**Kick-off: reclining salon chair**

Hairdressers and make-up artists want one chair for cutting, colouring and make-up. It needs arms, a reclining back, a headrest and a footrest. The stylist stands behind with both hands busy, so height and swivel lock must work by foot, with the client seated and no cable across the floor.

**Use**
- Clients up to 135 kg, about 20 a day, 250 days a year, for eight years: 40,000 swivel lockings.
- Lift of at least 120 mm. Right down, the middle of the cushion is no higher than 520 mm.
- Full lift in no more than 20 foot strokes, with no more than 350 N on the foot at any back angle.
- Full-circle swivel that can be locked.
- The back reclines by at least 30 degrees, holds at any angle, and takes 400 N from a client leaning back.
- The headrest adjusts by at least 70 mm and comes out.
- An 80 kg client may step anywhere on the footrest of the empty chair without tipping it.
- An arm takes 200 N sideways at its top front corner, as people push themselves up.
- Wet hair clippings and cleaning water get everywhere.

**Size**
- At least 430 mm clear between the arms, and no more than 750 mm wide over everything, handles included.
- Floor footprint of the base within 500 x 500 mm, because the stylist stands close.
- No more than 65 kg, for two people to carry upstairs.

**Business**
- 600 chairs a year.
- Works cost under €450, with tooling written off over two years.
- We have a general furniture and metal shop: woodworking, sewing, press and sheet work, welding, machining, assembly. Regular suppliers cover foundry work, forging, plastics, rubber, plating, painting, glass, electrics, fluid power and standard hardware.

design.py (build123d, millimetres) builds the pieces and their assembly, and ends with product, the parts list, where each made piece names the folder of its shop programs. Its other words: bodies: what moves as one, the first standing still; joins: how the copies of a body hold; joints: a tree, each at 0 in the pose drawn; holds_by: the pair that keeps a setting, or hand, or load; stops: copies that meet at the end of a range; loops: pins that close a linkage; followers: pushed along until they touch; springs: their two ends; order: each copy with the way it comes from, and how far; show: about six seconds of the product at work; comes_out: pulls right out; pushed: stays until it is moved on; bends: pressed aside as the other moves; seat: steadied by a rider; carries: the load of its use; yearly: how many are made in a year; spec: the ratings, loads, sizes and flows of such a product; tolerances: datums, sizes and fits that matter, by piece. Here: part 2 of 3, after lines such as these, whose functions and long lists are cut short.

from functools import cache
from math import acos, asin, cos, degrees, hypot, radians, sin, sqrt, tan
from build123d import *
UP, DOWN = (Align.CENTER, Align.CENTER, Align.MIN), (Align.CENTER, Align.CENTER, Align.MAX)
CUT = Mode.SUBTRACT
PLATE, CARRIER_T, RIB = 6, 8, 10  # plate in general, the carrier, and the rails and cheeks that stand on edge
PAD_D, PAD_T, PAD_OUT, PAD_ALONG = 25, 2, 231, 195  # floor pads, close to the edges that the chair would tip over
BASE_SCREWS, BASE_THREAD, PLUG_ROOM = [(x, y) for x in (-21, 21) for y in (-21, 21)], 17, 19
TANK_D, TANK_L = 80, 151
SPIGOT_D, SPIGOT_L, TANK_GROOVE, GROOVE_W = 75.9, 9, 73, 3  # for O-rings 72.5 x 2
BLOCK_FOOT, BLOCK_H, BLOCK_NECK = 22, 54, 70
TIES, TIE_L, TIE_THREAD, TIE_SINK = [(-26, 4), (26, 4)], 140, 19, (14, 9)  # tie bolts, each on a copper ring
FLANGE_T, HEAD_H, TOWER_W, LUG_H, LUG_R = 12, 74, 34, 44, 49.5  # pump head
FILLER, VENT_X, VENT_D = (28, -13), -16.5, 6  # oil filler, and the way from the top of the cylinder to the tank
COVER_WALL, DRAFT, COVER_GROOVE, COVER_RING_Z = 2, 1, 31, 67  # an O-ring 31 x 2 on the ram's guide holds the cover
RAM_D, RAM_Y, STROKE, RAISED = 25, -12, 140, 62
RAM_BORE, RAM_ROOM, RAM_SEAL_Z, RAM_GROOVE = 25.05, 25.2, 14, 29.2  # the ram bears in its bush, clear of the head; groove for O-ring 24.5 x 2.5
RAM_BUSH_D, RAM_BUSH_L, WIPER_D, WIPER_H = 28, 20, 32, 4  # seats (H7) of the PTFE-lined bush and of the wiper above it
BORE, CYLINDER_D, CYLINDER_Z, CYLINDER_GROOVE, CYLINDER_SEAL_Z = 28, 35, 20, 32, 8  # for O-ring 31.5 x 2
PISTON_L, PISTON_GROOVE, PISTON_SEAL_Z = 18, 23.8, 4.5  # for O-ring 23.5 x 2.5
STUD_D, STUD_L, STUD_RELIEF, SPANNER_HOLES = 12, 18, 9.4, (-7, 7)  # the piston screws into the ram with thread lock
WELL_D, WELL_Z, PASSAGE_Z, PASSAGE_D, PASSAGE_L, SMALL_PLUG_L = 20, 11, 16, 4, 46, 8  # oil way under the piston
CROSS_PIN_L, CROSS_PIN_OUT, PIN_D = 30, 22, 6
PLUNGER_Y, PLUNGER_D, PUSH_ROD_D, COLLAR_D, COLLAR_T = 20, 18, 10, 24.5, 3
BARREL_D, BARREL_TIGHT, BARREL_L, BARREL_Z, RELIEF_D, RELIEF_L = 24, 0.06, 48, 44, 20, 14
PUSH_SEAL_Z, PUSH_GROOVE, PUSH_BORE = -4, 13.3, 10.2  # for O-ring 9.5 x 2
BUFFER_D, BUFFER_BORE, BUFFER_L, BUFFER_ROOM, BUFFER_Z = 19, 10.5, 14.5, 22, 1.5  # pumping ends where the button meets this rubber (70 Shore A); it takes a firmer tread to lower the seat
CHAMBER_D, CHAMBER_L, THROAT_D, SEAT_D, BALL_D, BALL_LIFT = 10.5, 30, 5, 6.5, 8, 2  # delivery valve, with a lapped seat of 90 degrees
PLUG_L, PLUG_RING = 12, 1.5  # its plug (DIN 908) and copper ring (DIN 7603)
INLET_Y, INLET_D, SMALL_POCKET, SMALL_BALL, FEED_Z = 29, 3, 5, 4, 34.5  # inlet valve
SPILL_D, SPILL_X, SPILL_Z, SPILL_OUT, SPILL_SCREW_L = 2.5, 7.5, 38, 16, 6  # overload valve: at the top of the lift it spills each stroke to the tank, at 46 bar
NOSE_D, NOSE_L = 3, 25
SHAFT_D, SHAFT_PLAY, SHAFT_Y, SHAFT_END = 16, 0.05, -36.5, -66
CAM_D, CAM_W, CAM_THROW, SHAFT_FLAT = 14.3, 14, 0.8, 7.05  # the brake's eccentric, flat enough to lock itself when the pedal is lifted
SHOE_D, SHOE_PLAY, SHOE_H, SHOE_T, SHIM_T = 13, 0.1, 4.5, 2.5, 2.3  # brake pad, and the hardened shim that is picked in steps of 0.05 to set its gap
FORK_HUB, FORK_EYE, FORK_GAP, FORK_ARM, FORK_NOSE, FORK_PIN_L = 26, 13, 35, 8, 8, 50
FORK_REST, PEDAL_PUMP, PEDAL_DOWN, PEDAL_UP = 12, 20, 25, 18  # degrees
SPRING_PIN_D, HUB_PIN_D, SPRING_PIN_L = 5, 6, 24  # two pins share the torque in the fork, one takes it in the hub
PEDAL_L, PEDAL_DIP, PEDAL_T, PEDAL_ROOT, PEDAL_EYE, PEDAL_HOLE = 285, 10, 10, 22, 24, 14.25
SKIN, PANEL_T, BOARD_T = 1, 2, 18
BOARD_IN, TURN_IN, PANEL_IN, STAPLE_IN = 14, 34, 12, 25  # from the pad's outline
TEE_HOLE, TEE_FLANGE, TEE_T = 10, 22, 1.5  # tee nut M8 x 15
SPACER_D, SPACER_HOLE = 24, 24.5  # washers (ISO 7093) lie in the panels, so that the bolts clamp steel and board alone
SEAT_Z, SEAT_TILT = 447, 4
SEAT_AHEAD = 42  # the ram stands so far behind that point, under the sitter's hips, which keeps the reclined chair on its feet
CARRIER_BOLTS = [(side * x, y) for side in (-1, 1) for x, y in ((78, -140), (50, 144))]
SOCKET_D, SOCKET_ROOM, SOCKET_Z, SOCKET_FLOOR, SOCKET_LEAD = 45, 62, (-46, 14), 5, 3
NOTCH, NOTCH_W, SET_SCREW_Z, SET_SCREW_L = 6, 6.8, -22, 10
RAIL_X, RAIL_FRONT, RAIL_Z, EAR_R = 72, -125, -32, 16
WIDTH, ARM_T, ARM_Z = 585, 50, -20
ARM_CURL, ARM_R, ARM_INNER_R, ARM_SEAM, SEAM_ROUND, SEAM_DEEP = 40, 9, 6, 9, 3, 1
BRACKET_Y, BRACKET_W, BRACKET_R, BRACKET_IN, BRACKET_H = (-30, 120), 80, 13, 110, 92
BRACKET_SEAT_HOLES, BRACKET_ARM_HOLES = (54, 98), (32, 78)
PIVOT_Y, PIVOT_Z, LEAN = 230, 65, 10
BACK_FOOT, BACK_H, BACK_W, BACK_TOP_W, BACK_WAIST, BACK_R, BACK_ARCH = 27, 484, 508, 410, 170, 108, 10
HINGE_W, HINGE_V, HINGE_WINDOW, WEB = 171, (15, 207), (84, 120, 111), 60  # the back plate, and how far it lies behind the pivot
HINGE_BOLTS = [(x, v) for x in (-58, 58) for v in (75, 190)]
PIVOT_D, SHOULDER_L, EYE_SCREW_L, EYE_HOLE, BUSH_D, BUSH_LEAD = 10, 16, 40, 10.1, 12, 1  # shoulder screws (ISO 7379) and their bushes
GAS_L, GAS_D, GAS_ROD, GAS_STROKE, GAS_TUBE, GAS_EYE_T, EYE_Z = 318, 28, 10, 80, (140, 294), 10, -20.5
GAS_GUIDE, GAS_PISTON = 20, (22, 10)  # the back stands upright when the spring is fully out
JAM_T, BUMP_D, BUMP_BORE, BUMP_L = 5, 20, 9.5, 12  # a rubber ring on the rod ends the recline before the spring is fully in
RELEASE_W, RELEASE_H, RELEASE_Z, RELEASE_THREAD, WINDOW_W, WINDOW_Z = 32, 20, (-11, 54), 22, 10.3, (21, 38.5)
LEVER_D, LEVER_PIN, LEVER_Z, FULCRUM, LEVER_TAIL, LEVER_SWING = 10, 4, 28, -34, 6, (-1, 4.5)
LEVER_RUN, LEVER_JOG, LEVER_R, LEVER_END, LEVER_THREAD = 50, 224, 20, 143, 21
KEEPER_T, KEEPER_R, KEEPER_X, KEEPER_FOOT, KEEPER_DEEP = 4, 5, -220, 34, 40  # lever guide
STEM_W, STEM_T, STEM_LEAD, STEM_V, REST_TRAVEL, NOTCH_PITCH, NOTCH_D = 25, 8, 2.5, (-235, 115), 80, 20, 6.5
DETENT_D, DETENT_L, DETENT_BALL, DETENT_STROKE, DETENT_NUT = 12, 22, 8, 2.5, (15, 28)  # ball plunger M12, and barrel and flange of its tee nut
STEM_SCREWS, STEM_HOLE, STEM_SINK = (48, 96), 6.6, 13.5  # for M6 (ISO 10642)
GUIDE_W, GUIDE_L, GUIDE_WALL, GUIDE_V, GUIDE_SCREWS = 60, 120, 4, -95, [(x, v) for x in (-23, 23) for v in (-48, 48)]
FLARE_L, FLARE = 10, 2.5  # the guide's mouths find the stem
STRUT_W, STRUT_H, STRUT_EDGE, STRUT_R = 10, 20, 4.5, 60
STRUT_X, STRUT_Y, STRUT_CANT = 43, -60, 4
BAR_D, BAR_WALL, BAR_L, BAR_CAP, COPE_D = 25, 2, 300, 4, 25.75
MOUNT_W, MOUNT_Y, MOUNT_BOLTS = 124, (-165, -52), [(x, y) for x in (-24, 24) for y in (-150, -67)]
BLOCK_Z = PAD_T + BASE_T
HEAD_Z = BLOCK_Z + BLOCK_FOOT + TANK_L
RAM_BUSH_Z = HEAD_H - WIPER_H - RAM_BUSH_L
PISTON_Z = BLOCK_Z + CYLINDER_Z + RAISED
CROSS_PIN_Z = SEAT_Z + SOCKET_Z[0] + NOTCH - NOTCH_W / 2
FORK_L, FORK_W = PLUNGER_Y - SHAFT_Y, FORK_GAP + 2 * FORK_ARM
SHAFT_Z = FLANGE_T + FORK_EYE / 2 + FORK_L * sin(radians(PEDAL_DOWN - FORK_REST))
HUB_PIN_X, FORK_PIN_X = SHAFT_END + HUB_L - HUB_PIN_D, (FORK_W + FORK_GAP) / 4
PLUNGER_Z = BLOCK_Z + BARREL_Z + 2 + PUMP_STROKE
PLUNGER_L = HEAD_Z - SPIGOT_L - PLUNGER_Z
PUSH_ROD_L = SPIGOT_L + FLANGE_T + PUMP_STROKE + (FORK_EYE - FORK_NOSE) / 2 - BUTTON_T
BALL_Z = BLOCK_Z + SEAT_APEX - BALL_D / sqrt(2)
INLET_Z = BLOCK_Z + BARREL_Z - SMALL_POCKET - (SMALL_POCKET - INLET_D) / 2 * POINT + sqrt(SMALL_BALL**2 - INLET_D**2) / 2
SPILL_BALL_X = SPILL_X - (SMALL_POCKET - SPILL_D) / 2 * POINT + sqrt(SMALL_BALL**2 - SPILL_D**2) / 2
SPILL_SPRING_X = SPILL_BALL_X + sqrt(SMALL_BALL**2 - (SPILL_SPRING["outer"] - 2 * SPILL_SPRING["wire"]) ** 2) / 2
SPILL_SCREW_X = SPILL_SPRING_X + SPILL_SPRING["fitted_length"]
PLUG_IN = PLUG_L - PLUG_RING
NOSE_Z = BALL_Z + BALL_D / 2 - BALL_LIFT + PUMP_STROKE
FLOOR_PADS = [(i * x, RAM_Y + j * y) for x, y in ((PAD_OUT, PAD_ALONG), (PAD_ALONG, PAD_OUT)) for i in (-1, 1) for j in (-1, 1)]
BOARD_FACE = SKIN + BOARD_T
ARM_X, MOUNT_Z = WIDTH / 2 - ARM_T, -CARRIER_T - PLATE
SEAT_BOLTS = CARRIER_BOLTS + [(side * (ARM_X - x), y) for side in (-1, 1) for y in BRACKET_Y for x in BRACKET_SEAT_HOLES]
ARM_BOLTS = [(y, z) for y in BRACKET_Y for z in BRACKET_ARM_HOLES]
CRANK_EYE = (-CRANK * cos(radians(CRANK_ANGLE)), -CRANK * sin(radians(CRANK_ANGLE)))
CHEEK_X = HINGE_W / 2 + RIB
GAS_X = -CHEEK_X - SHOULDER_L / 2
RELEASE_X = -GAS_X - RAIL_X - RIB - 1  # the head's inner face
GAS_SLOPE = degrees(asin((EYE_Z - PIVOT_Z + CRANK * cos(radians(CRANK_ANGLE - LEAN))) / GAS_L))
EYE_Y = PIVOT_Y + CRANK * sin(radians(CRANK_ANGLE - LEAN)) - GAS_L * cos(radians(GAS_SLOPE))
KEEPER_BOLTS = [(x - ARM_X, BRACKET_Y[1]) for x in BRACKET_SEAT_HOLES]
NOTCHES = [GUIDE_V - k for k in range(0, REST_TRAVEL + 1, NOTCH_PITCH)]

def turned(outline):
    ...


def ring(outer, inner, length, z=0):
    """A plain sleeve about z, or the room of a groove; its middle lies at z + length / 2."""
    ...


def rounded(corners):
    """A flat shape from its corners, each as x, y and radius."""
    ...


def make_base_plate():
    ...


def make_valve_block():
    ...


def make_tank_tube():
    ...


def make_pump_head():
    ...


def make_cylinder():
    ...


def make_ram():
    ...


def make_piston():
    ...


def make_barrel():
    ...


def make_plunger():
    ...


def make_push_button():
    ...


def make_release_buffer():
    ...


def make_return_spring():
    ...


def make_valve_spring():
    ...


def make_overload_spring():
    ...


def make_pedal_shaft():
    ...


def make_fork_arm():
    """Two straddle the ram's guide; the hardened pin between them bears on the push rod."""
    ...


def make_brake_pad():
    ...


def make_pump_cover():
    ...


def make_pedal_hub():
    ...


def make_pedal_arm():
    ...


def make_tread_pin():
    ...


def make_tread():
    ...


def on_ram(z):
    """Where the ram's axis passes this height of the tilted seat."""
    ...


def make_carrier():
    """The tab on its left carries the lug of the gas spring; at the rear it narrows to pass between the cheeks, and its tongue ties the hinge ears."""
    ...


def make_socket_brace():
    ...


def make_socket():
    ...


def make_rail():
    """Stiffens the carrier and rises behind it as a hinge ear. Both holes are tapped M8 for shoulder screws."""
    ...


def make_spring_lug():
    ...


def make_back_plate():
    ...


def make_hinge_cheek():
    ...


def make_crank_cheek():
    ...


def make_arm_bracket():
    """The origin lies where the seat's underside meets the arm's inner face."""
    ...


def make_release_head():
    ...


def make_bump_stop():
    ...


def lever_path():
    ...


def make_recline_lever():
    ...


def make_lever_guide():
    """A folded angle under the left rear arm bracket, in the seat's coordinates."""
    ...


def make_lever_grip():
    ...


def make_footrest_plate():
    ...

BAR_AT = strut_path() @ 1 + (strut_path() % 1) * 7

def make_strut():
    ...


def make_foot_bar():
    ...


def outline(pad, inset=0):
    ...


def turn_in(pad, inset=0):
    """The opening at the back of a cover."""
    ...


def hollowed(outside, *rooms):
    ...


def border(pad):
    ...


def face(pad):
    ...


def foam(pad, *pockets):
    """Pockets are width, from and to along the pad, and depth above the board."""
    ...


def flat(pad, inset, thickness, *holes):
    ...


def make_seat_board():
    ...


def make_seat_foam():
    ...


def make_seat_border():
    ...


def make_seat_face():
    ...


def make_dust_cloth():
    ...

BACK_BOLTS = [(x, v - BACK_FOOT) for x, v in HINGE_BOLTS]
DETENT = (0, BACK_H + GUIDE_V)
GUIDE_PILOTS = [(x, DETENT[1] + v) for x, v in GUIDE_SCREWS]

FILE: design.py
def make_back_board():
    with BuildPart() as board:
        add(flat("back", BOARD_IN, BOARD_T, (TEE_HOLE, BACK_BOLTS), (3, GUIDE_PILOTS)))
        with Locations((*DETENT, BOARD_T)):
            CounterBoreHole(DETENT_NUT[0] / 2, DETENT_NUT[1] / 2 + 0.5, TEE_T)
    return board.part

def make_back_foam():
    return foam("back", (STEM_W + 4, BACK_H + STEM_V[0] - 5, BACK_H + 5, STEM_T + 2), (GUIDE_W + 4, DETENT[1] - GUIDE_L / 2 - 2, DETENT[1] + GUIDE_L / 2 + 2, STEM_T + GUIDE_WALL + 2))


def make_back_border():
    return border("back")


def make_back_face():
    return face("back")


def make_back_panel():
    return flat("back", PANEL_IN, PANEL_T, (SPACER_HOLE, BACK_BOLTS), (DETENT_NUT[0], [DETENT]))


def make_headrest_board():
    with BuildPart() as board:
        extrude(outline("rest", BOARD_IN), BOARD_T)
        with Locations(*[Location((0, v, 0), (180, 0, 0)) for v in STEM_SCREWS]):
            CounterSinkHole(STEM_HOLE / 2, STEM_SINK / 2, counter_sink_angle=90)
    return board.part


def make_headrest_foam():
    return foam("rest", (STEM_W + 4, -5, STEM_V[1] + 2, STEM_T + 2))


def make_headrest_border():
    return border("rest")


def make_headrest_face():
    return face("rest")


def make_headrest_panel():
    return flat("rest", PANEL_IN, PANEL_T)


def make_stem():
    with BuildPart() as stem:
        with Locations((0, sum(STEM_V) / 2)):
            Box(STEM_W, STEM_V[1] - STEM_V[0], STEM_T, align=UP)
        chamfer(stem.edges().group_by(Axis.Y)[0].sort_by(Axis.Z)[0], STEM_LEAD)  # lead-in for the detent ball
        with Locations(*[(0, v) for v in STEM_SCREWS]):
            Hole(3)
        with Locations(*[(0, v) for v in NOTCHES]):  # the detent ball drops into these
            Hole(NOTCH_D / 2)
    return stem.part


def channel(beyond=0):
    """The stem's way through its guide, flared at both mouths."""
    with BuildPart() as room:
        for v, flare in ((0, 0), (GUIDE_L / 2 - FLARE_L, 0), (GUIDE_L / 2, FLARE)):
            with BuildSketch(Plane.XZ.offset(v)):
                Trapezoid(STEM_W + 0.6 + 2 * flare, STEM_T + 0.3 + flare, 90 - DRAFT, align=(Align.CENTER, Align.MIN))
        loft(ruled=True)
        if beyond:
            extrude(room.faces().sort_by(Axis.Y)[0], beyond)
        mirror(about=Plane.XZ)
    return room.part


def make_stem_guide():
    with BuildPart() as guide:
        with BuildSketch():
            RectangleRounded(GUIDE_W, GUIDE_L, 5)
        extrude(amount=GUIDE_WALL)
        with BuildSketch(Plane.XY.offset(GUIDE_WALL)):
            Rectangle(STEM_W + 0.6 + 2 * GUIDE_WALL, GUIDE_L)
        extrude(amount=STEM_T + 0.3, taper=DRAFT)
        fillet(guide.edges().filter_by(Axis.Y).filter_by_position(Axis.X, -STEM_W, STEM_W), 1)
        add(channel(), mode=CUT)
        with Locations(*[(x, v, GUIDE_WALL) for x, v in GUIDE_SCREWS]):
            CounterSinkHole(2.2, 4, counter_sink_angle=90)
    return guide.part


@cache
def arm_body(inset):
    """The right arm's pad, whose outer face curls in under the seat."""
    with BuildPart() as body:
        extrude(Plane.XY.offset(inset) * outline("arm", inset), ARM_T - SKIN - 2 * inset)
        fillet(body.edges().group_by(Axis.Z)[-1].sort_by(Axis.Y)[0], ARM_CURL - inset)
        fillet(body.faces().sort_by(Axis.Z)[-1].edges().sort_by(Axis.Y)[-1], ARM_R - inset)
        fillet(body.edges().group_by(Axis.Z)[0], ARM_INNER_R - inset)
    return body.part


@cache
def arm_seam():
    """The line of the seam that runs round the arm's band, a little above the skin."""
    low, outer = ARM_Z + ARM_SEAM, ARM_T - SKIN - ARM_SEAM
    with BuildPart() as band:
        with BuildSketch(Plane.YZ):
            add(rounded([(low, ARM_SEAM, ARM_INNER_R), (WIDTH, ARM_SEAM, 0), (WIDTH, outer, 0), (low, outer, outer - ARM_SEAM - ARM_INNER_R - 0.5)]))
        extrude(amount=WIDTH, both=True)
        extrude(outline("arm", SEAM_DEEP - SEAM_ROUND), ARM_T, mode=Mode.INTERSECT)
    edges = [edge for side in band.faces() if abs(side.normal_at().X) > 0.001 for edge in side.edges()]
    return Wire([edge for edge in edges if edges.count(edge) == 1])


@cache
def arm_sewn(inset):
    seam = arm_seam()
    with BuildPart() as groove:
        with BuildSketch(Plane(seam @ 0, z_dir=seam % 0)):
            Circle(SEAM_ROUND + inset)
        sweep(path=seam)
    return hollowed(arm_body(inset), groove.part)


def make_arm_board():
    return flat("arm", BOARD_IN, BOARD_T, (TEE_HOLE, ARM_BOLTS))


@cache
def make_right_arm_foam():
    with BuildPart() as cushion:
        add(arm_body(SKIN + SEAM_DEEP))
        extrude(outline("arm", BOARD_IN), BOARD_FACE, mode=CUT)
    return cushion.part


@cache
def make_right_arm_cover():
    return hollowed(arm_sewn(0), arm_sewn(SKIN), turn_in("arm"))


def make_left_arm_foam():
    return mirror(make_right_arm_foam(), Plane.YZ)


def make_left_arm_cover():
    return mirror(make_right_arm_cover(), Plane.YZ)


def make_arm_panel():
    return flat("arm", PANEL_IN, PANEL_T, (SPACER_HOLE, ARM_BOLTS))

# Bought parts
def screw(d, length, head, key, top=0):
    """A socket screw from the outline of its head."""
    with BuildPart() as part:
        add(turned([(0, -length), (0.4 * d, -length), (d / 2, 0.1 * d - length), *head, (0, top)]))
        with BuildSketch(Plane.XY.offset(top)):
            RegularPolygon(key / 2, 6, major_radius=False)
        extrude(amount=-0.6 * key, mode=CUT)
    return part.part


def make_cap_screw(length):
    return screw(8, length, [(4, 0), (6.5, 0), (6.5, 7.3), (5.8, 8)], 6, 8)


def make_button_screw(length):
    return screw(8, length, [(4, 0), (7, 0), (7, 0.7), (6.3, 1.9), (4.9, 3.5), (3, 4.4)], 5, 4.4)


def make_sunk_screw(d, length):
    return screw(d, length, [(d / 2, -0.62 * d), (1.12 * d, 0)], 5 * d // 8 + (d < 8))


def make_plug(d, length):
    return screw(d, length, [(d / 2, 0)], d / 2)


def make_collar_plug():
    return screw(12, PLUG_L, [(6, -2.25), (4.8, -2.25), (4.8, 0), (8.5, 0), (8.5, 2.5), (8, 3)], 6, 3)

def make_shoulder_screw(length):
    r = PIVOT_D / 2 - 0.01
    return screw(8, 13, [(4, -2.8), (3.1, -2.8), (3.1, 0), (r, 0), (r, length), (8, length), (8, length + 7)], 5, length + 7)


def make_wood_screw():
    return turned([(0, -20), (2, -15), (2, -2), (4, 0), (0, 0)])


def make_jam_nut():
    with BuildPart() as nut:
        with BuildSketch():
            RegularPolygon(8, 6, major_radius=False)
        extrude(amount=JAM_T)
        Hole(GAS_ROD / 2)
    return nut.part


def make_tee_nut(d=8, barrel=TEE_HOLE, flange=TEE_FLANGE):
    return ring(flange, d, TEE_T) + ring(barrel, d, 13.5, -13.5)  # its four prongs are left out


def make_dowel(d, length):
    return turned([(0, 0), (0.4 * d, 0), (d / 2, 0.1 * d), (d / 2, length - 0.1 * d), (0.4 * d, length), (0, length)])


def make_spring_pin(d, length=SPRING_PIN_L):
    with BuildPart() as pin:
        Cylinder(d / 2, length, align=DOWN)
        chamfer(pin.edges().filter_by(GeomType.CIRCLE), 0.2 * d + 0.1, 0.1 * d)
        Hole(0.3 * d)
        Box(0.12 * d, d, length, align=(Align.CENTER, Align.MAX, Align.MAX), mode=CUT)
    return pin.part


def make_o_ring(bore, cord):
    return Torus((bore + cord) / 2, cord / 2)


def make_wiper():
    r = RAM_D / 2
    return turned([(r + 0.7, 0), (WIPER_D / 2, 0), (WIPER_D / 2, WIPER_H), (r + 2, WIPER_H), (r + 1.7, 2.5), (r, WIPER_H), (r, WIPER_H - 0.8), (r + 0.7, 1.5)])


def make_bush():
    return turned([(5, -8), (5.8, -8), (6, -7.4), (6, 0), (9, 0), (9, 1), (5, 1)])


def make_staple():
    with BuildPart() as staple:
        with BuildSketch(Plane.XZ):
            Polygon((-6.4, -9.35), (-5.75, -9.35), (-5.75, 0), (5.75, 0), (5.75, -9.35), (6.4, -9.35), (6.4, 0.65), (-6.4, 0.65), align=None)
        extrude(amount=0.475, both=True)
    return staple.part


def make_bar_cap():
    bore = BAR_D - 2 * BAR_WALL
    with BuildPart() as cap:
        Cylinder(BAR_D / 2, BAR_CAP, align=UP)
        fillet(cap.edges().sort_by(Axis.Z)[-1], 0.4 * BAR_CAP)
        add([ring(bore - 2.4, bore - 5.6, 13, -13), *[ring(bore, bore - 3, 0.9, -13 * k / 4.6) for k in range(1, 5)]])
    return cap.part


def make_detent_body():
    r = DETENT_BALL / 2
    with BuildPart() as body:
        add(turned([(0, -DETENT_L), (DETENT_D / 2, -DETENT_L), (DETENT_D / 2, 0), (r - 0.1, 0), (r - 0.1, -0.5), (r + 0.05, -0.5), (r + 0.05, -14), (0, -14)]))
        with Locations((0, 0, -DETENT_L)):
            Box(2 * DETENT_D, 2, 2.5, align=UP, mode=CUT)
    return body.part


def make_detent_ball():
    with BuildPart() as ball:
        with Locations((0, 0, DETENT_STROKE - DETENT_BALL / 2)):
            Sphere(DETENT_BALL / 2)
    return ball.part


def make_gas_tube():
    with BuildPart() as tube:
        with Locations((0, 0, GAS_TUBE[0])):
            Cylinder(GAS_D / 2, GAS_TUBE[1] - GAS_TUBE[0], align=UP)
            chamfer(tube.edges().filter_by(GeomType.CIRCLE), 2)
            Cylinder(GAS_ROD / 2 + 0.05, GAS_GUIDE, align=UP, mode=CUT)
        with Locations((0, 0, GAS_TUBE[0] + GAS_GUIDE)):
            Cylinder(GAS_PISTON[0] / 2 + 0.05, GAS_PISTON[1] + GAS_STROKE, align=UP, mode=CUT)
        with BuildSketch(Plane.YZ):
            with Locations((0, GAS_L)):
                Rectangle(14, GAS_L - GAS_TUBE[1], align=(Align.CENTER, Align.MAX))
                Circle(10)
                Circle(EYE_HOLE / 2, mode=CUT)
        extrude(amount=GAS_EYE_T / 2, both=True)
    return tube.part


def make_gas_rod():
    end, top, (d, length) = WINDOW_Z[1], GAS_TUBE[0] + GAS_GUIDE, GAS_PISTON
    return turned([(2.05, end), (GAS_ROD / 2, end), (GAS_ROD / 2, top), (d / 2, top), (d / 2, top + length), (0, top + length), (0, end + 16), (2.05, end + 16)])


def staples(pad, count):
    line = outline(pad, STAPLE_IN).wire()
    return [Location(Plane(line @ ((k + 0.5) / count), line % ((k + 0.5) / count), (0, 0, -1))) for k in range(count)]


def point(place):
    return [round(v, 3) for v in place.position]


def way(place, *direction):
    return [round(v, 5) for v in (place * Pos(*direction)).position - place.position]


# Where the groups lie
HEAD_AT = Pos(0, 0, HEAD_Z)
SHAFT = Pos(0, SHAFT_Y, HEAD_Z + SHAFT_Z)
ALONG_X, FLIP, SIDE_VIEW = Rot(0, 90, 0), Rot(180, 0, 0), Location(Plane.YZ)
SPINDLE = SHAFT * Rot(FORK_REST, 0, 0) * ALONG_X
FORK = SHAFT * Rot(FORK_REST, 0, 0) * SIDE_VIEW
PEDAL = SHAFT * Pos(X=SHAFT_END) * Rot(-PEDAL_DIP, 0, 0) * SIDE_VIEW
SPILL = Pos(0, PLUNGER_Y, BLOCK_Z + SPILL_Z) * ALONG_X
BRAKE = SHAFT * Pos(Y=CAM_D / 2) * Rot(-90, 0, 0)
COLUMN = Pos(0, RAM_Y, SEAT_Z)
SEAT = COLUMN * Rot(-SEAT_TILT, 0, 0) * Pos(Y=-SEAT_AHEAD)
CUSHION = SEAT * Pos(Z=PANEL_T - SKIN)
HINGE = SEAT * Pos(0, PIVOT_Y, PIVOT_Z) * Rot(90 - LEAN, 0, 0)
BACK = HINGE * Pos(0, BACK_FOOT, PANEL_T - SKIN - WEB)
REST = BACK * Pos(Y=BACK_H)
GAS = SEAT * Pos(GAS_X, EYE_Y, EYE_Z) * Rot(-90 - GAS_SLOPE, 0, 0)
LEVER = GAS * Pos(Z=LEVER_Z) * Rot(90 + GAS_SLOPE, 0, 0)
RIGHT_ARM = SEAT * Pos(X=ARM_X + PANEL_T - SKIN) * SIDE_VIEW
LEFT_ARM = SEAT * Rot(0, 0, 180) * Pos(X=ARM_X + PANEL_T - SKIN) * SIDE_VIEW
BRACKETS = [SEAT * Pos(side * ARM_X, y) * Rot(0, 0, 90 - 90 * side) for side in (-1, 1) for y in BRACKET_Y]
STRUTS = [SEAT * Pos(side * STRUT_X, STRUT_Y, MOUNT_Z - STRUT_H / 2) * Rot(0, 0, -90) * Rot(90 - side * STRUT_CANT, 0, 0) for side in (-1, 1)]
BAR = SEAT * Pos(0, STRUT_Y - BAR_AT.X, BAR_AT.Y * cos(radians(STRUT_CANT)) + MOUNT_Z - STRUT_H / 2) * ALONG_X
OUTWARD = [Rot(0, -90, 0), ALONG_X]
ON_BOARD, ON_PANEL = Pos(Z=SKIN), Pos(Z=SKIN - PANEL_T)
CRANK_PIN = HINGE * Pos(-CHEEK_X, *CRANK_EYE) * OUTWARD[0]
SEAT_GRIPS = [CARRIER_T if at in CARRIER_BOLTS else PLATE + KEEPER_T * (at in KEEPER_BOLTS) for at in SEAT_BOLTS]
DETENT_SINK = (DETENT_BALL - sqrt(DETENT_BALL**2 - NOTCH_D**2)) / 2

if __name__ == "__main__":
    tee_nut, staple, bolt, pin = make_tee_nut(), make_staple(), make_button_screw(25), make_shoulder_screw(SHOULDER_L)
    washer, pin_washer, spacer = ring(16, 8.4, 1.6), ring(20, 10.5, 2), ring(SPACER_D, 8.4, PANEL_T)
    arm_board, arm_panel, bracket, rail, strut = make_arm_board(), make_arm_panel(), make_arm_bracket(), make_rail(), make_strut()
    assembly = Compound(children=[
        Pos(Z=PAD_T) * make_base_plate(),  # Base plate-1
        *[Pos(x, y, PAD_T) * Cylinder(PAD_D / 2, PAD_T, align=DOWN) for x, y in FLOOR_PADS],  # Floor pad
        *[Pos(x, y, PAD_T) * FLIP * make_sunk_screw(8, 25) for x, y in BASE_SCREWS],  # Base screw
        Pos(Z=BLOCK_Z) * make_valve_block(),  # Valve block-1
        Pos(0, PLUNGER_Y, BALL_Z) * Sphere(BALL_D / 2),  # Delivery ball-1
        Pos(0, PLUNGER_Y, BLOCK_Z + PLUG_IN) * make_valve_spring(),  # Valve spring-1
        Pos(0, PLUNGER_Y, BLOCK_Z) * FLIP * ring(15.5, 12.2, PLUG_RING),  # Valve plug seal-1
        Pos(0, PLUNGER_Y, BLOCK_Z - PLUG_RING) * FLIP * make_collar_plug(),  # Valve plug-1
        Pos(0, TANK_D / 2 - 0.5, BLOCK_Z + PASSAGE_Z) * Rot(-90, 0, 0) * make_plug(8, SMALL_PLUG_L),  # Passage plug-1
        Pos(0, INLET_Y, INLET_Z) * Sphere(SMALL_BALL / 2),  # Inlet ball-1
        SPILL * Pos(Z=SPILL_BALL_X) * Sphere(SMALL_BALL / 2),  # Overload ball-1
        SPILL * Pos(Z=SPILL_SPRING_X) * make_overload_spring(),  # Overload spring-1
        SPILL * Pos(Z=SPILL_SCREW_X + SPILL_SCREW_L) * make_plug(6, SPILL_SCREW_L),  # Overload screw-1
        Pos(0, PLUNGER_Y, BLOCK_Z + BARREL_Z) * make_barrel(),  # Barrel-1
        Pos(0, PLUNGER_Y, BLOCK_Z + BARREL_Z + BARREL_L) * make_return_spring(),  # Return spring-1
        Pos(0, PLUNGER_Y, PLUNGER_Z) * make_plunger(),  # Plunger-1
        Pos(0, PLUNGER_Y, NOSE_Z) * make_dowel(NOSE_D, NOSE_L),  # Plunger nose-1
        Pos(0, RAM_Y, BLOCK_Z + CYLINDER_Z) * make_cylinder(),  # Cylinder-1
        Pos(0, RAM_Y, BLOCK_Z + CYLINDER_Z + CYLINDER_SEAL_Z) * make_o_ring(31.5, 2),  # Cylinder seal-1
        Pos(0, RAM_Y, PISTON_Z) * make_piston(),  # Piston-1
        Pos(0, RAM_Y, PISTON_Z + PISTON_SEAL_Z) * make_o_ring(23.5, 2.5),  # Piston seal-1
        Pos(0, RAM_Y, PISTON_Z + PISTON_L) * make_ram(),  # Ram-1
        Pos(-CROSS_PIN_OUT, RAM_Y, CROSS_PIN_Z) * OUTWARD[0] * make_spring_pin(PIN_D, CROSS_PIN_L),  # Cross pin-1
        Pos(Z=BLOCK_Z + BLOCK_FOOT) * make_tank_tube(),  # Tank tube-1
        *[Pos(Z=z) * make_o_ring(72.5, 2) for z in (BLOCK_Z + BLOCK_FOOT + SPIGOT_L / 2, HEAD_Z - SPIGOT_L / 2)],  # Tank seal
        HEAD_AT * make_pump_head(),  # Pump head-1
        HEAD_AT * Pos(0, RAM_Y, RAM_SEAL_Z) * make_o_ring(24.5, 2.5),  # Ram seal-1
        HEAD_AT * Pos(0, PLUNGER_Y, PUSH_SEAL_Z) * make_o_ring(9.5, 2),  # Push rod seal-1
        HEAD_AT * Pos(0, RAM_Y, RAM_BUSH_Z) * ring(RAM_BUSH_D, RAM_BORE, RAM_BUSH_L),  # Ram bush-1
        HEAD_AT * Pos(0, RAM_Y, HEAD_H - WIPER_H) * make_wiper(),  # Wiper-1
        HEAD_AT * Pos(*FILLER, FLANGE_T - 0.5) * make_plug(8, SMALL_PLUG_L),  # Filler plug-1
        HEAD_AT * Pos(0, PLUNGER_Y, BUFFER_Z) * make_release_buffer(),  # Release buffer-1
        Pos(0, PLUNGER_Y, PLUNGER_Z + PLUNGER_L + PUSH_ROD_L) * make_push_button(),  # Push button-1
        *[HEAD_AT * Pos(x, y, FLANGE_T - TIE_SINK[1]) * ring(12, 8.2, 1) for x, y in TIES],  # Tie bolt seal
        *[HEAD_AT * Pos(x, y, FLANGE_T - TIE_SINK[1] + 1) * make_cap_screw(TIE_L) for x, y in TIES],  # Tie bolt
        BRAKE * Pos(Z=SHIM_T) * make_brake_pad(),  # Brake pad-1
        BRAKE * Cylinder((SHOE_D - SHOE_PLAY) / 2, SHIM_T, align=UP),  # Brake shim-1
        *[FORK * Pos(Z=z) * make_fork_arm() for z in (-FORK_W / 2, FORK_GAP / 2)],  # Fork arm
        FORK * Pos(FORK_L, 0, -FORK_PIN_L / 2) * make_dowel(FORK_NOSE, FORK_PIN_L),  # Fork pin-1
        SHAFT * ALONG_X * make_pedal_shaft(),  # Pedal shaft-1
        *[SPINDLE * Pos(Z=z) * ALONG_X * Pos(Z=SPRING_PIN_L / 2) * make_spring_pin(SPRING_PIN_D) for z in (-FORK_PIN_X, FORK_PIN_X)],  # Spring pin
        HEAD_AT * Pos(0, RAM_Y, COVER_RING_Z) * make_o_ring(COVER_GROOVE, 2),  # Cover ring-1
        HEAD_AT * Pos(Z=FLANGE_T) * make_pump_cover(),  # Pump cover-1
        SPINDLE * Pos(Z=SHAFT_END) * make_pedal_hub(),  # Pedal hub-1
        SPINDLE * Pos(Z=HUB_PIN_X) * ALONG_X * Pos(Z=SPRING_PIN_L / 2) * make_spring_pin(HUB_PIN_D),  # Hub pin-1
        PEDAL * make_pedal_arm(),  # Pedal arm-1
        PEDAL * Pos(X=PEDAL_L) * make_tread_pin(),  # Tread pin-1
        PEDAL * Pos(PEDAL_L, 0, PEDAL_T) * make_tread(),  # Tread-1
        SEAT * Pos(Z=-CARRIER_T) * make_carrier(),  # Carrier-1
        COLUMN * Pos(Z=SOCKET_Z[0]) * make_socket(),  # Socket-1
        COLUMN * Pos(0, RAM_D / 2 + SET_SCREW_L, SET_SCREW_Z) * Rot(-90, 0, 0) * make_plug(8, SET_SCREW_L),  # Socket screw-1
        *[SEAT * Pos(X=x) * SIDE_VIEW * rail for x in (-RAIL_X - RIB, RAIL_X)],  # Rail
        SEAT * Pos(*on_ram(RAIL_Z - PLATE / 2), RAIL_Z - PLATE) * make_socket_brace(),  # Socket brace-1
        SEAT * Pos(-RAIL_X - RIB - EYE_SCREW_L, EYE_Y) * SIDE_VIEW * make_spring_lug(),  # Spring lug-1
        CUSHION * ON_BOARD * make_seat_board(),  # Seat board-1
        *[CUSHION * Pos(x, y, BOARD_FACE) * tee_nut for x, y in SEAT_BOLTS],  # Seat tee nut

        CUSHION * make_seat_foam(),  # Seat foam-1
        CUSHION * make_seat_border(),  # Seat border-1
        CUSHION * make_seat_face(),  # Seat face-1
        *[CUSHION * place * staple for place in staples("seat", 12)],  # Seat staple
        CUSHION * ON_PANEL * make_dust_cloth(),  # Dust cloth-1
        *[SEAT * Pos(*at) * spacer for at in SEAT_BOLTS],  # Seat spacer
        *[SEAT * Pos(*at, -grip) * FLIP * bolt for at, grip in zip(SEAT_BOLTS, SEAT_GRIPS)],  # Seat bolt
        SEAT * Pos(Z=MOUNT_Z) * make_footrest_plate(),  # Footrest plate-1
        *[place * strut for place in STRUTS],  # Strut

        BAR * make_foot_bar(),  # Foot bar-1
        *[BAR * end * Pos(Z=BAR_L / 2) * make_bar_cap() for end in (FLIP, Location())],  # Bar cap
        *[SEAT * Pos(x, y, MOUNT_Z) * FLIP * washer for x, y in MOUNT_BOLTS],  # Footrest washer
        *[SEAT * Pos(x, y, MOUNT_Z - 1.6) * FLIP * make_button_screw(16) for x, y in MOUNT_BOLTS],  # Footrest bolt
        *[place * arm_board for place in (LEFT_ARM * Pos(Z=BOARD_FACE) * Rot(0, 180, 0), RIGHT_ARM * ON_BOARD)],  # Arm board
        *[arm * Pos(side * y, z, BOARD_FACE) * tee_nut for side, arm in ((-1, LEFT_ARM), (1, RIGHT_ARM)) for y, z in ARM_BOLTS],  # Arm tee nut
        LEFT_ARM * make_left_arm_foam(),  # Left arm foam-1
        LEFT_ARM * make_left_arm_cover(),  # Left arm cover-1
        RIGHT_ARM * make_right_arm_foam(),  # Right arm foam-1
        RIGHT_ARM * make_right_arm_cover(),  # Right arm cover-1
        *[place * staple for p in staples("arm", 10) for place in (LEFT_ARM * Rot(0, 180, 0) * p * FLIP, RIGHT_ARM * p)],  # Arm staple
        *[place * arm_panel for place in (LEFT_ARM * ON_BOARD * Rot(0, 180, 0), RIGHT_ARM * ON_PANEL)],  # Arm panel
        *[place * Pos(Z=z) * ALONG_X * spacer for place in BRACKETS for z in BRACKET_ARM_HOLES],  # Arm spacer
        *[place * bracket for place in BRACKETS],  # Arm bracket
        *[place * Pos(-PLATE - 0.46, 0, z) * Rot(0, -90, 0) * make_sunk_screw(8, 25) for place in BRACKETS for z in BRACKET_ARM_HOLES],  # Arm screw
        HINGE * Pos(Z=-WEB - PLATE) * make_back_plate(),  # Back plate-1
        HINGE * Pos(X=-CHEEK_X) * SIDE_VIEW * make_crank_cheek(),  # Crank cheek-1
        HINGE * Pos(X=HINGE_W / 2) * SIDE_VIEW * make_hinge_cheek(),  # Hinge cheek-1
        *[HINGE * out * Pos(Z=CHEEK_X) * make_bush() for out in OUTWARD],  # Pivot bush
        *[HINGE * out * Pos(Z=RAIL_X + RIB + SHOULDER_L - 1) * ring(16, 10.05, 1) for out in OUTWARD],  # Pivot shim
        *[HINGE * out * Pos(Z=RAIL_X + RIB) * pin for out in OUTWARD],  # Pivot screw
        BACK * ON_BOARD * make_back_board(),  # Back board-1
        *[BACK * Pos(*at, BOARD_FACE) * tee_nut for at in BACK_BOLTS],  # Back tee nut
        BACK * Pos(*DETENT, BOARD_FACE - TEE_T) * make_tee_nut(DETENT_D, *DETENT_NUT),  # Detent nut-1
        BACK * Pos(*DETENT, BOARD_FACE) * make_detent_body(),  # Detent-1
        BACK * Pos(*DETENT, BOARD_FACE + DETENT_SINK - DETENT_STROKE) * make_detent_ball(),  # Detent ball-1
        BACK * Pos(*DETENT, BOARD_FACE) * make_stem_guide(),  # Stem guide-1
        *[BACK * Pos(x, v, BOARD_FACE + GUIDE_WALL) * make_wood_screw() for x, v in GUIDE_PILOTS],  # Guide screw
        BACK * make_back_foam(),  # Back foam-1
        BACK * make_back_border(),  # Back border-1
        BACK * make_back_face(),  # Back face-1
        *[BACK * place * staple for place in staples("back", 12)],  # Back staple
        BACK * ON_PANEL * make_back_panel(),  # Back panel-1
        *[HINGE * Pos(x, v, -WEB) * spacer for x, v in HINGE_BOLTS],  # Back spacer
        *[HINGE * Pos(x, v, -WEB - PLATE) * FLIP * bolt for x, v in HINGE_BOLTS],  # Back bolt
        REST * ON_BOARD * make_headrest_board(),  # Headrest board-1
        REST * Pos(Z=BOARD_FACE) * make_stem(),  # Stem-1
        *[REST * Pos(0, v, SKIN) * FLIP * make_sunk_screw(6, 25) for v in STEM_SCREWS],  # Stem screw
        REST * make_headrest_foam(),  # Headrest foam-1
        REST * make_headrest_border(),  # Headrest border-1
        REST * make_headrest_face(),  # Headrest face-1
        *[REST * place * staple for place in staples("rest", 6)],  # Headrest staple
        REST * ON_PANEL * make_headrest_panel(),  # Headrest panel-1
        GAS * make_gas_tube(),  # Gas spring tube-1
        GAS * make_gas_rod(),  # Gas spring rod-1
        GAS * Pos(Z=LEVER_Z + LEVER_D / 2) * Cylinder(2, 17, align=UP),  # Gas spring pin-1
        GAS * Pos(Z=RELEASE_Z[1] + JAM_T) * make_bump_stop(),  # Bump stop-1
        GAS * Pos(Z=RELEASE_Z[1]) * make_jam_nut(),  # Jam nut-1
        GAS * make_release_head(),  # Release head-1
        LEVER * make_recline_lever(),  # Recline lever-1
        GAS * Pos(FULCRUM, RELEASE_H / 2, LEVER_Z) * Rot(90, 0, 0) * make_dowel(LEVER_PIN, RELEASE_H),  # Lever pin-1
        SEAT * make_lever_guide(),  # Lever guide-1
        LEVER * Pos(lever_path() @ 1) * Pos(X=LEVER_THREAD - 1) * OUTWARD[0] * make_lever_grip(),  # Lever grip-1
        GAS * Pos(X=RELEASE_X + 1) * OUTWARD[0] * make_shoulder_screw(EYE_SCREW_L),  # Eye screw-1
        CRANK_PIN * pin,  # Crank screw-1
        *[CRANK_PIN * Pos(Z=z) * pin_washer for z in (0, SHOULDER_L - 2)],  # Crank washer
    ])


def named(piece, count, first=1):
    return [f"{piece}-{k}" for k in range(first, count + 1)]


def put(copies, direction, travel):
    return {"put": [copies] if isinstance(copies, str) else copies, "from": direction, "travel": travel}


def group(name, first, *steps):
    return {"group": name, "steps": [{"put": first if isinstance(first, list) else [first]}, *steps]}


def made(material, finish, *names, **more):
    return {name: {"folder": name.lower().replace(" ", "_"), "material": material, "finish": finish, **more} for name in names}


def bought(what, *names, **more):
    return {name: {"bought": what, **more} for name in names}


def thread(male, d, pitch, start, end):
    return {"male": male, "d": d, "pitch": pitch, "from": start, "to": end}


def upholster(name, pad, place, staple_names, panel):
    """Foam on the board, the sewn cover over it, staples, and the panel that hides them."""
    front, rear = way(place, 0, 0, 1), way(place, 0, 0, -1)
    cover = [put(f"{name} cover-1", front, 120)] if pad == "arm" else [group(f"{name} cover", f"{name} border-1", put(f"{name} face-1", front, 20)), put(f"@{name} cover", front, 160)]
    return [put(f"{name} foam-1", front, 80), *cover, put(staple_names, rear, 30), put(panel, rear, 20)]


X, Y, Z, LEFT, FRONT, BELOW = [1, 0, 0], [0, 1, 0], [0, 0, 1], [-1, 0, 0], [0, -1, 0], [0, 0, -1]
SEAT_UP, SEAT_DOWN, AHEAD, BEHIND, ALONG_BACK = way(SEAT, 0, 0, 1), way(SEAT, 0, 0, -1), way(BACK, 0, 0, 1), way(BACK, 0, 0, -1), way(BACK, 0, 1, 0)
ALONG_GAS, ACROSS_SHAFT = way(GAS, 0, 0, 1), way(SPINDLE, -1, 0, 0)
HIDE, BLACK, S235, S355, FREE = "#331c24 leather", "black paint", "mild steel S235", "structural steel S355", "free-cutting steel 11SMnPb30"
GAS_SPRING = f"lockable gas spring {GAS_ROD}/{GAS_D}, stroke {GAS_STROKE}, 400 N, holds 3000 N locked, rod M10x1 with release pin"
BALL_PLUNGER = f"ball plunger M{DETENT_D} x {DETENT_L}, slot, steel, 30 to 55 N"
LINED = "mild steel strip with sintered bronze and PTFE lining"
UNDER_PISTON, IN_BARREL, IN_TANK = [0, RAM_Y, BLOCK_Z + PASSAGE_Z], [-6, PLUNGER_Y, BLOCK_Z + BARREL_Z + 1], [-25, -15, BLOCK_Z + BLOCK_H + 40]
ARM_STAPLES = [named("Arm staple", 20)[k::2] for k in (0, 1)]

product = {
    "name": "Reclining hydraulic salon chair",
    "yearly": 600,
    "pieces": {
        **made(S355, BLACK, "Base plate", "Socket brace", "Spring lug", "Back plate", "Hinge cheek", "Arm bracket"),
        **made(S355, BLACK, "Rail", threads=[thread(False, 8, 1.25, [y, z, 0], [y, z, RIB]) for y, z in ((PIVOT_Y, PIVOT_Z), (EYE_Y, EYE_Z))]),
        **made(S355, BLACK, "Crank cheek", threads=[thread(False, 8, 1.25, [*CRANK_EYE, 0], [*CRANK_EYE, RIB])]),
        **made(S355, BLACK, "Carrier", threads=[thread(False, 8, 1.25, [x, y, 0], [x, y, CARRIER_T]) for x, y in MOUNT_BOLTS]),
        **made(S235, BLACK, "Tank tube", "Socket", "Lever guide"),
        **made(FREE, BLACK, "Valve block"),
        **made("ductile iron", BLACK, "Pump head"),
        **made("cast iron", "cast iron", "Barrel"),
        **made("ductile iron", "cast iron", "Piston", threads=[thread(True, STUD_D, 1.75, [0, 0, PISTON_L + 3], [0, 0, PISTON_L + STUD_L])]),
        **made("hardened shaft steel", "chrome", "Ram", threads=[thread(False, STUD_D, 1.75, [0, 0, 0], [0, 0, STUD_L + 3])]),  # cut from shafting that is sold ground and hard chromed
        **made(S355, "steel", "Cylinder"),
        **made(S355, "blackened steel", "Fork arm"),
        **made("alloy steel 42CrMo4", "steel", "Plunger", "Push button"),
        **made("alloy steel 42CrMo4", "chrome", "Pedal shaft"),
        **made("spring steel", "spring steel", "Return spring", "Valve spring", "Overload spring"),
        **made("phosphor bronze", "bronze", "Brake pad"),
        **made("PP", "black plastic", "Pump cover"),
        **made("acetal (POM)", "black plastic", "Stem guide"),
        **made("acetal (POM)", "black plastic", "Lever grip", threads=[thread(False, 10, 1.5, [0, 0, 0], [0, 0, LEVER_THREAD])]),
        **made("rubber NBR", "black rubber", "Tread", "Release buffer", "Bump stop"),
        **made(S355, "chrome", "Pedal hub", "Pedal arm", "Tread pin", "Footrest plate", "Strut", "Stem"),
        **made(S235, "chrome", "Foot bar"),
        **made(S355, "chrome", "Recline lever", threads=[thread(True, 10, 1.5, list(lever_path() @ 1), list(lever_path() @ 1 + (LEVER_THREAD, 0, 0)))]),
        **made(S235, "zinc steel", "Release head", threads=[thread(False, GAS_ROD, 1, [0, 0, WINDOW_Z[1]], [0, 0, RELEASE_Z[1]])]),
        **made("plywood", "beech", "Seat board", "Back board", "Headrest board", "Arm board"),
        **made("foam", "grey foam", "Seat foam", "Back foam", "Headrest foam", "Left arm foam", "Right arm foam"),
        **made("leather", HIDE, "Seat border", "Seat face", "Back border", "Back face", "Back panel", "Headrest border", "Headrest face", "Headrest panel", "Left arm cover", "Right arm cover", "Arm panel"),
        **made("felt", "black felt", "Dust cloth"),
        **bought(f"FOOT {PAD_D}x{PAD_T}", "Floor pad"),
        # All screws in tapped holes and tee nuts go in with medium thread lock, and the taper plugs with sealant
        **bought("ISO10642 M8x25", "Base screw", "Arm screw"),
        **bought("ISO10642 M6x25", "Stem screw"),
        **bought(f"ISO4762 M8x{TIE_L}", "Tie bolt"),
        **bought("ISO7380 M8x25", "Seat bolt", "Back bolt"),
        **bought("ISO7380 M8x16", "Footrest bolt"),
        **bought(f"ISO4026 M8x{SET_SCREW_L}", "Socket screw"),
        **bought(f"ISO4026 M6x{SPILL_SCREW_L}", "Overload screw"),
        **bought("WOOD 4x20", "Guide screw"),
        **bought("ISO4035 M10x1", "Jam nut"),
        **bought("ISO7089 M10", "Crank washer"),
        # More or fewer shims go in to suit the width of the welded back frame
        **bought("shim ring 10 x 16 x 1, steel, DIN 988", "Pivot shim", material="steel strip, cold rolled", finish="steel", grams=0.96),
        **bought("ISO7089 M8", "Footrest washer"),
        **bought("large or penny washer ISO7093 M8, 24 x 2, zinc steel", "Seat spacer", "Arm spacer", "Back spacer", material="mild steel", finish="zinc steel", grams=6.2),
        **bought("flat sealing ring DIN 7603 8 x 12 x 1, copper, for M8", "Tie bolt seal", material="copper, annealed", finish="copper", grams=0.54),
        **bought(f"hardened dowel pin {FORK_NOSE} m6 x {FORK_PIN_L}, steel, ISO 8734", "Fork pin", material="hardened steel, 60 HRC", finish="ground steel"),
        **bought(f"ISO2338 {NOSE_D}x{NOSE_L}", "Plunger nose"),
        **bought(f"ISO2338 {LEVER_PIN}x{RELEASE_H}", "Lever pin"),
        **bought(f"BALL {BALL_D}", "Delivery ball"),
        **bought(f"BALL {SMALL_BALL}", "Inlet ball", "Overload ball"),
        **{name: {"bought": f"ORING {size}", "material": "rubber NBR"} for name, size in (("Tank seal", "72.5x2"), ("Cylinder seal", "31.5x2"), ("Piston seal", "23.5x2.5"), ("Ram seal", "24.5x2.5"), ("Push rod seal", "9.5x2"), ("Cover ring", f"{COVER_GROOVE}x2"))},
        **bought(f"wrapped composite bush {RAM_D} x {RAM_BUSH_D} x {RAM_BUSH_L}", "Ram bush", material=LINED, finish="tin-plated steel", grams=18.7),
        **bought(f"rod wiper {RAM_D} x {WIPER_D} x {WIPER_H}, NBR, press-in", "Wiper", material="rubber NBR", finish="black rubber"),
        **bought(f"tappet shim {SHOE_D} x {SHIM_T}, hardened and ground", "Brake shim", material="hardened steel, 60 HRC", finish="ground steel"),
        **bought("flat sealing ring DIN 7603 12 x 15.5 x 1.5, copper, for M12", "Valve plug seal", material="copper, annealed", finish="copper", grams=0.96),
        **bought("screw plug DIN908 M12x1.5, steel, hexagon socket 6", "Valve plug", material=S235, finish="zinc steel", grams=13.4, threads=[thread(True, 12, 1.5, [0, 0, -2.25], [0, 0, -PLUG_L])]),
        **bought("taper screw plug DIN906 M8x1, steel, hexagon socket 4", "Passage plug", "Filler plug", material=S235, finish="blackened steel", threads=[thread(True, 8, 1, [0, 0, 0], [0, 0, -SMALL_PLUG_L])]),
        **{name: {"bought": f"slotted spring pin ISO 8752 {d} x {length}, heavy duty, {shear} kN", "material": "spring steel", "finish": "spring steel"}
           for name, d, length, shear in (("Spring pin", SPRING_PIN_D, SPRING_PIN_L, 17.54), ("Hub pin", HUB_PIN_D, SPRING_PIN_L, 26.04), ("Cross pin", PIN_D, CROSS_PIN_L, 26.04))},
        **bought("tee nut M8 x 15, four prongs, steel", "Seat tee nut", "Arm tee nut", "Back tee nut", material="mild steel", finish="zinc steel", grams=7.1, threads=[thread(False, 8, 1.25, [0, 0, -13.5], [0, 0, TEE_T])]),
        **bought(f"tee nut M{DETENT_D} x 15, four prongs, steel", "Detent nut", material="mild steel", finish="zinc steel", threads=[thread(False, DETENT_D, 1.75, [0, 0, -13.5], [0, 0, TEE_T])]),
        # A staple goes in every 25 mm, and only some are drawn
        **bought("staple 80/10, crown 12.8 x leg 10, upholstery", "Seat staple", "Arm staple", "Back staple", "Headrest staple", material="zinc steel", finish="zinc steel", grams=0.15),
        **bought("flanged composite bush 10 x 12 x 9, flange 18", "Pivot bush", material=LINED, finish="tin-plated steel", grams=3.4),
        **{name: {"bought": f"shoulder screw {PIVOT_D} x {length}, M8, ISO 7379, 12.9", "material": "alloy steel 12.9", "finish": "blackened steel", "threads": [thread(True, 8, 1.25, [0, 0, -2.8], [0, 0, -13])]}
           for name, length in (("Pivot screw", SHOULDER_L), ("Crank screw", SHOULDER_L), ("Eye screw", EYE_SCREW_L))},
        # The plug's head wears a chromed shell, and its ribs are drawn as the tube squeezes them
        **bought("tube end plug or cap, plug for tube dia. 25 x 1-2.5", "Bar cap", material="polyethylene", finish="chrome", grams=2.9),
        **bought(BALL_PLUNGER, "Detent", material="mild steel", finish="blackened steel", threads=[thread(True, DETENT_D, 1.75, [0, 0, -DETENT_L], [0, 0, 0])]),
        **bought(BALL_PLUNGER, "Detent ball", material="hardened steel", finish="hardened steel"),
        **bought(GAS_SPRING, "Gas spring tube", material="steel, painted", finish=BLACK, grams=230),
        **bought(GAS_SPRING, "Gas spring rod", material="steel", finish="chrome", threads=[thread(True, 10, 1, [0, 0, WINDOW_Z[1]], [0, 0, RELEASE_Z[1] + 8])]),
        **bought(GAS_SPRING, "Gas spring pin", material="steel", finish="steel"),
    },

    "bodies": {
        "base": [],
        "pedal": ["Pedal shaft-1", *named("Fork arm", 2), "Fork pin-1", *named("Spring pin", 2), "Hub pin-1", "Pedal hub-1", "Pedal arm-1", "Tread pin-1", "Tread-1"],
        "plunger": ["Plunger-1", "Plunger nose-1", "Push button-1"],
        "delivery ball": ["Delivery ball-1"],
        "inlet ball": ["Inlet ball-1"],
        "overload ball": ["Overload ball-1"],
        "brake pad": ["Brake pad-1", "Brake shim-1"],
        "seat": [*[f"{p}-1" for p in ("Piston", "Piston seal", "Ram", "Cross pin", "Carrier", "Socket", "Socket brace", "Socket screw", "Spring lug", "Seat board", "Seat foam", "Seat border", "Seat face", "Dust cloth",
                                      "Footrest plate", "Foot bar", "Left arm foam", "Left arm cover", "Right arm foam", "Right arm cover", "Eye screw", "Lever guide")],
                 *[c for p, n in (("Rail", 2), ("Seat tee nut", 12), ("Seat staple", 12), ("Seat spacer", 12), ("Seat bolt", 12), ("Strut", 2), ("Bar cap", 2), ("Footrest washer", 4), ("Footrest bolt", 4),
                                  ("Arm board", 2), ("Arm tee nut", 8), ("Arm staple", 20), ("Arm panel", 2), ("Arm spacer", 8), ("Arm bracket", 4), ("Arm screw", 8),
                                  ("Pivot shim", 2), ("Pivot screw", 2)) for c in named(p, n)]],
        "back": [*[f"{p}-1" for p in ("Back plate", "Crank cheek", "Hinge cheek", "Back board", "Detent nut", "Detent", "Stem guide", "Back foam", "Back border", "Back face", "Back panel", "Crank screw")],
                 *[c for p, n in (("Pivot bush", 2), ("Back tee nut", 4), ("Guide screw", 4), ("Back staple", 12), ("Back spacer", 4), ("Back bolt", 4), ("Crank washer", 2)) for c in named(p, n)]],
        "headrest": [*[f"Headrest {p}-1" for p in ("board", "foam", "border", "face", "panel")], "Stem-1", *named("Stem screw", 2), *named("Headrest staple", 6)],
        "detent ball": ["Detent ball-1"],
        "release head": ["Release head-1", "Gas spring rod-1", "Bump stop-1", "Jam nut-1", "Lever pin-1"],
        "gas tube": ["Gas spring tube-1"],
        "release pin": ["Gas spring pin-1"],
        "lever": ["Recline lever-1", "Lever grip-1"],
    },

    "joins": [
        *[["Base plate-1", pad, "glue"] for pad in named("Floor pad", len(FLOOR_PADS))],
        # The nose is pressed in to a gauge, and the fork is pressed together on a dummy shaft, over a spacer
        ["Barrel-1", "Valve block-1", "press"], ["Plunger nose-1", "Plunger-1", "press"], ["Cross pin-1", "Ram-1", "press"], ["Pump cover-1", "Cover ring-1", "press"],
        ["Ram bush-1", "Pump head-1", "press"], ["Wiper-1", "Pump head-1", "press"], ["Push button-1", "Plunger-1", "press"], ["Release buffer-1", "Pump head-1", "glue"],
        *[[pin, "Pedal shaft-1", "press"] for pin in ("Spring pin-1", "Spring pin-2", "Hub pin-1")],
        *[["Fork pin-1", arm, "press"] for arm in named("Fork arm", 2)],
        ["Tread-1", "Tread pin-1", "press"], ["Lever pin-1", "Release head-1", "press"], ["Bump stop-1", "Gas spring rod-1", "press"],
        ["Pivot bush-1", "Crank cheek-1", "press"], ["Pivot bush-2", "Hinge cheek-1", "press"],
        *[[cap, "Foot bar-1", "press"] for cap in named("Bar cap", 2)],
        # TIG welds on what is chromed; 5 mm MIG fillets on the carrier and behind the back plate, with none beside the release head. The beads are not drawn
        ["Back plate-1", "Crank cheek-1", "weld"], ["Back plate-1", "Hinge cheek-1", "weld"],
        ["Pedal arm-1", "Pedal hub-1", "weld"], ["Pedal arm-1", "Tread pin-1", "weld"],
        *[[strut, other, "weld"] for strut in named("Strut", 2) for other in ("Footrest plate-1", "Foot bar-1")],
        *[["Carrier-1", other, "weld"] for other in ("Socket-1", "Rail-1", "Rail-2", "Spring lug-1")],
        *[["Socket brace-1", other, "weld"] for other in ("Socket-1", "Rail-1", "Rail-2")],
        *[[nut, "Seat board-1", "press"] for nut in named("Seat tee nut", 12)],
        *[[nut, "Back board-1", "press"] for nut in [*named("Back tee nut", 4), "Detent nut-1"]],
        *[[nut, f"Arm board-{k // 4 + 1}", "press"] for k, nut in enumerate(named("Arm tee nut", 8))],
        # The closing panels are glued on over the stapled edge of the covers
        *[j for p, panel in (("Seat", "Dust cloth-1"), ("Back", "Back panel-1"), ("Headrest", "Headrest panel-1"))
          for j in ([f"{p} foam-1", f"{p} board-1", "glue"], [f"{p} face-1", f"{p} border-1", "sew"], [panel, f"{p} border-1", "glue"])],
        *[j for k, p in ((1, "Left"), (2, "Right")) for j in ([f"{p} arm foam-1", f"Arm board-{k}", "glue"], [f"Arm panel-{k}", f"{p} arm cover-1", "glue"])],
    ],
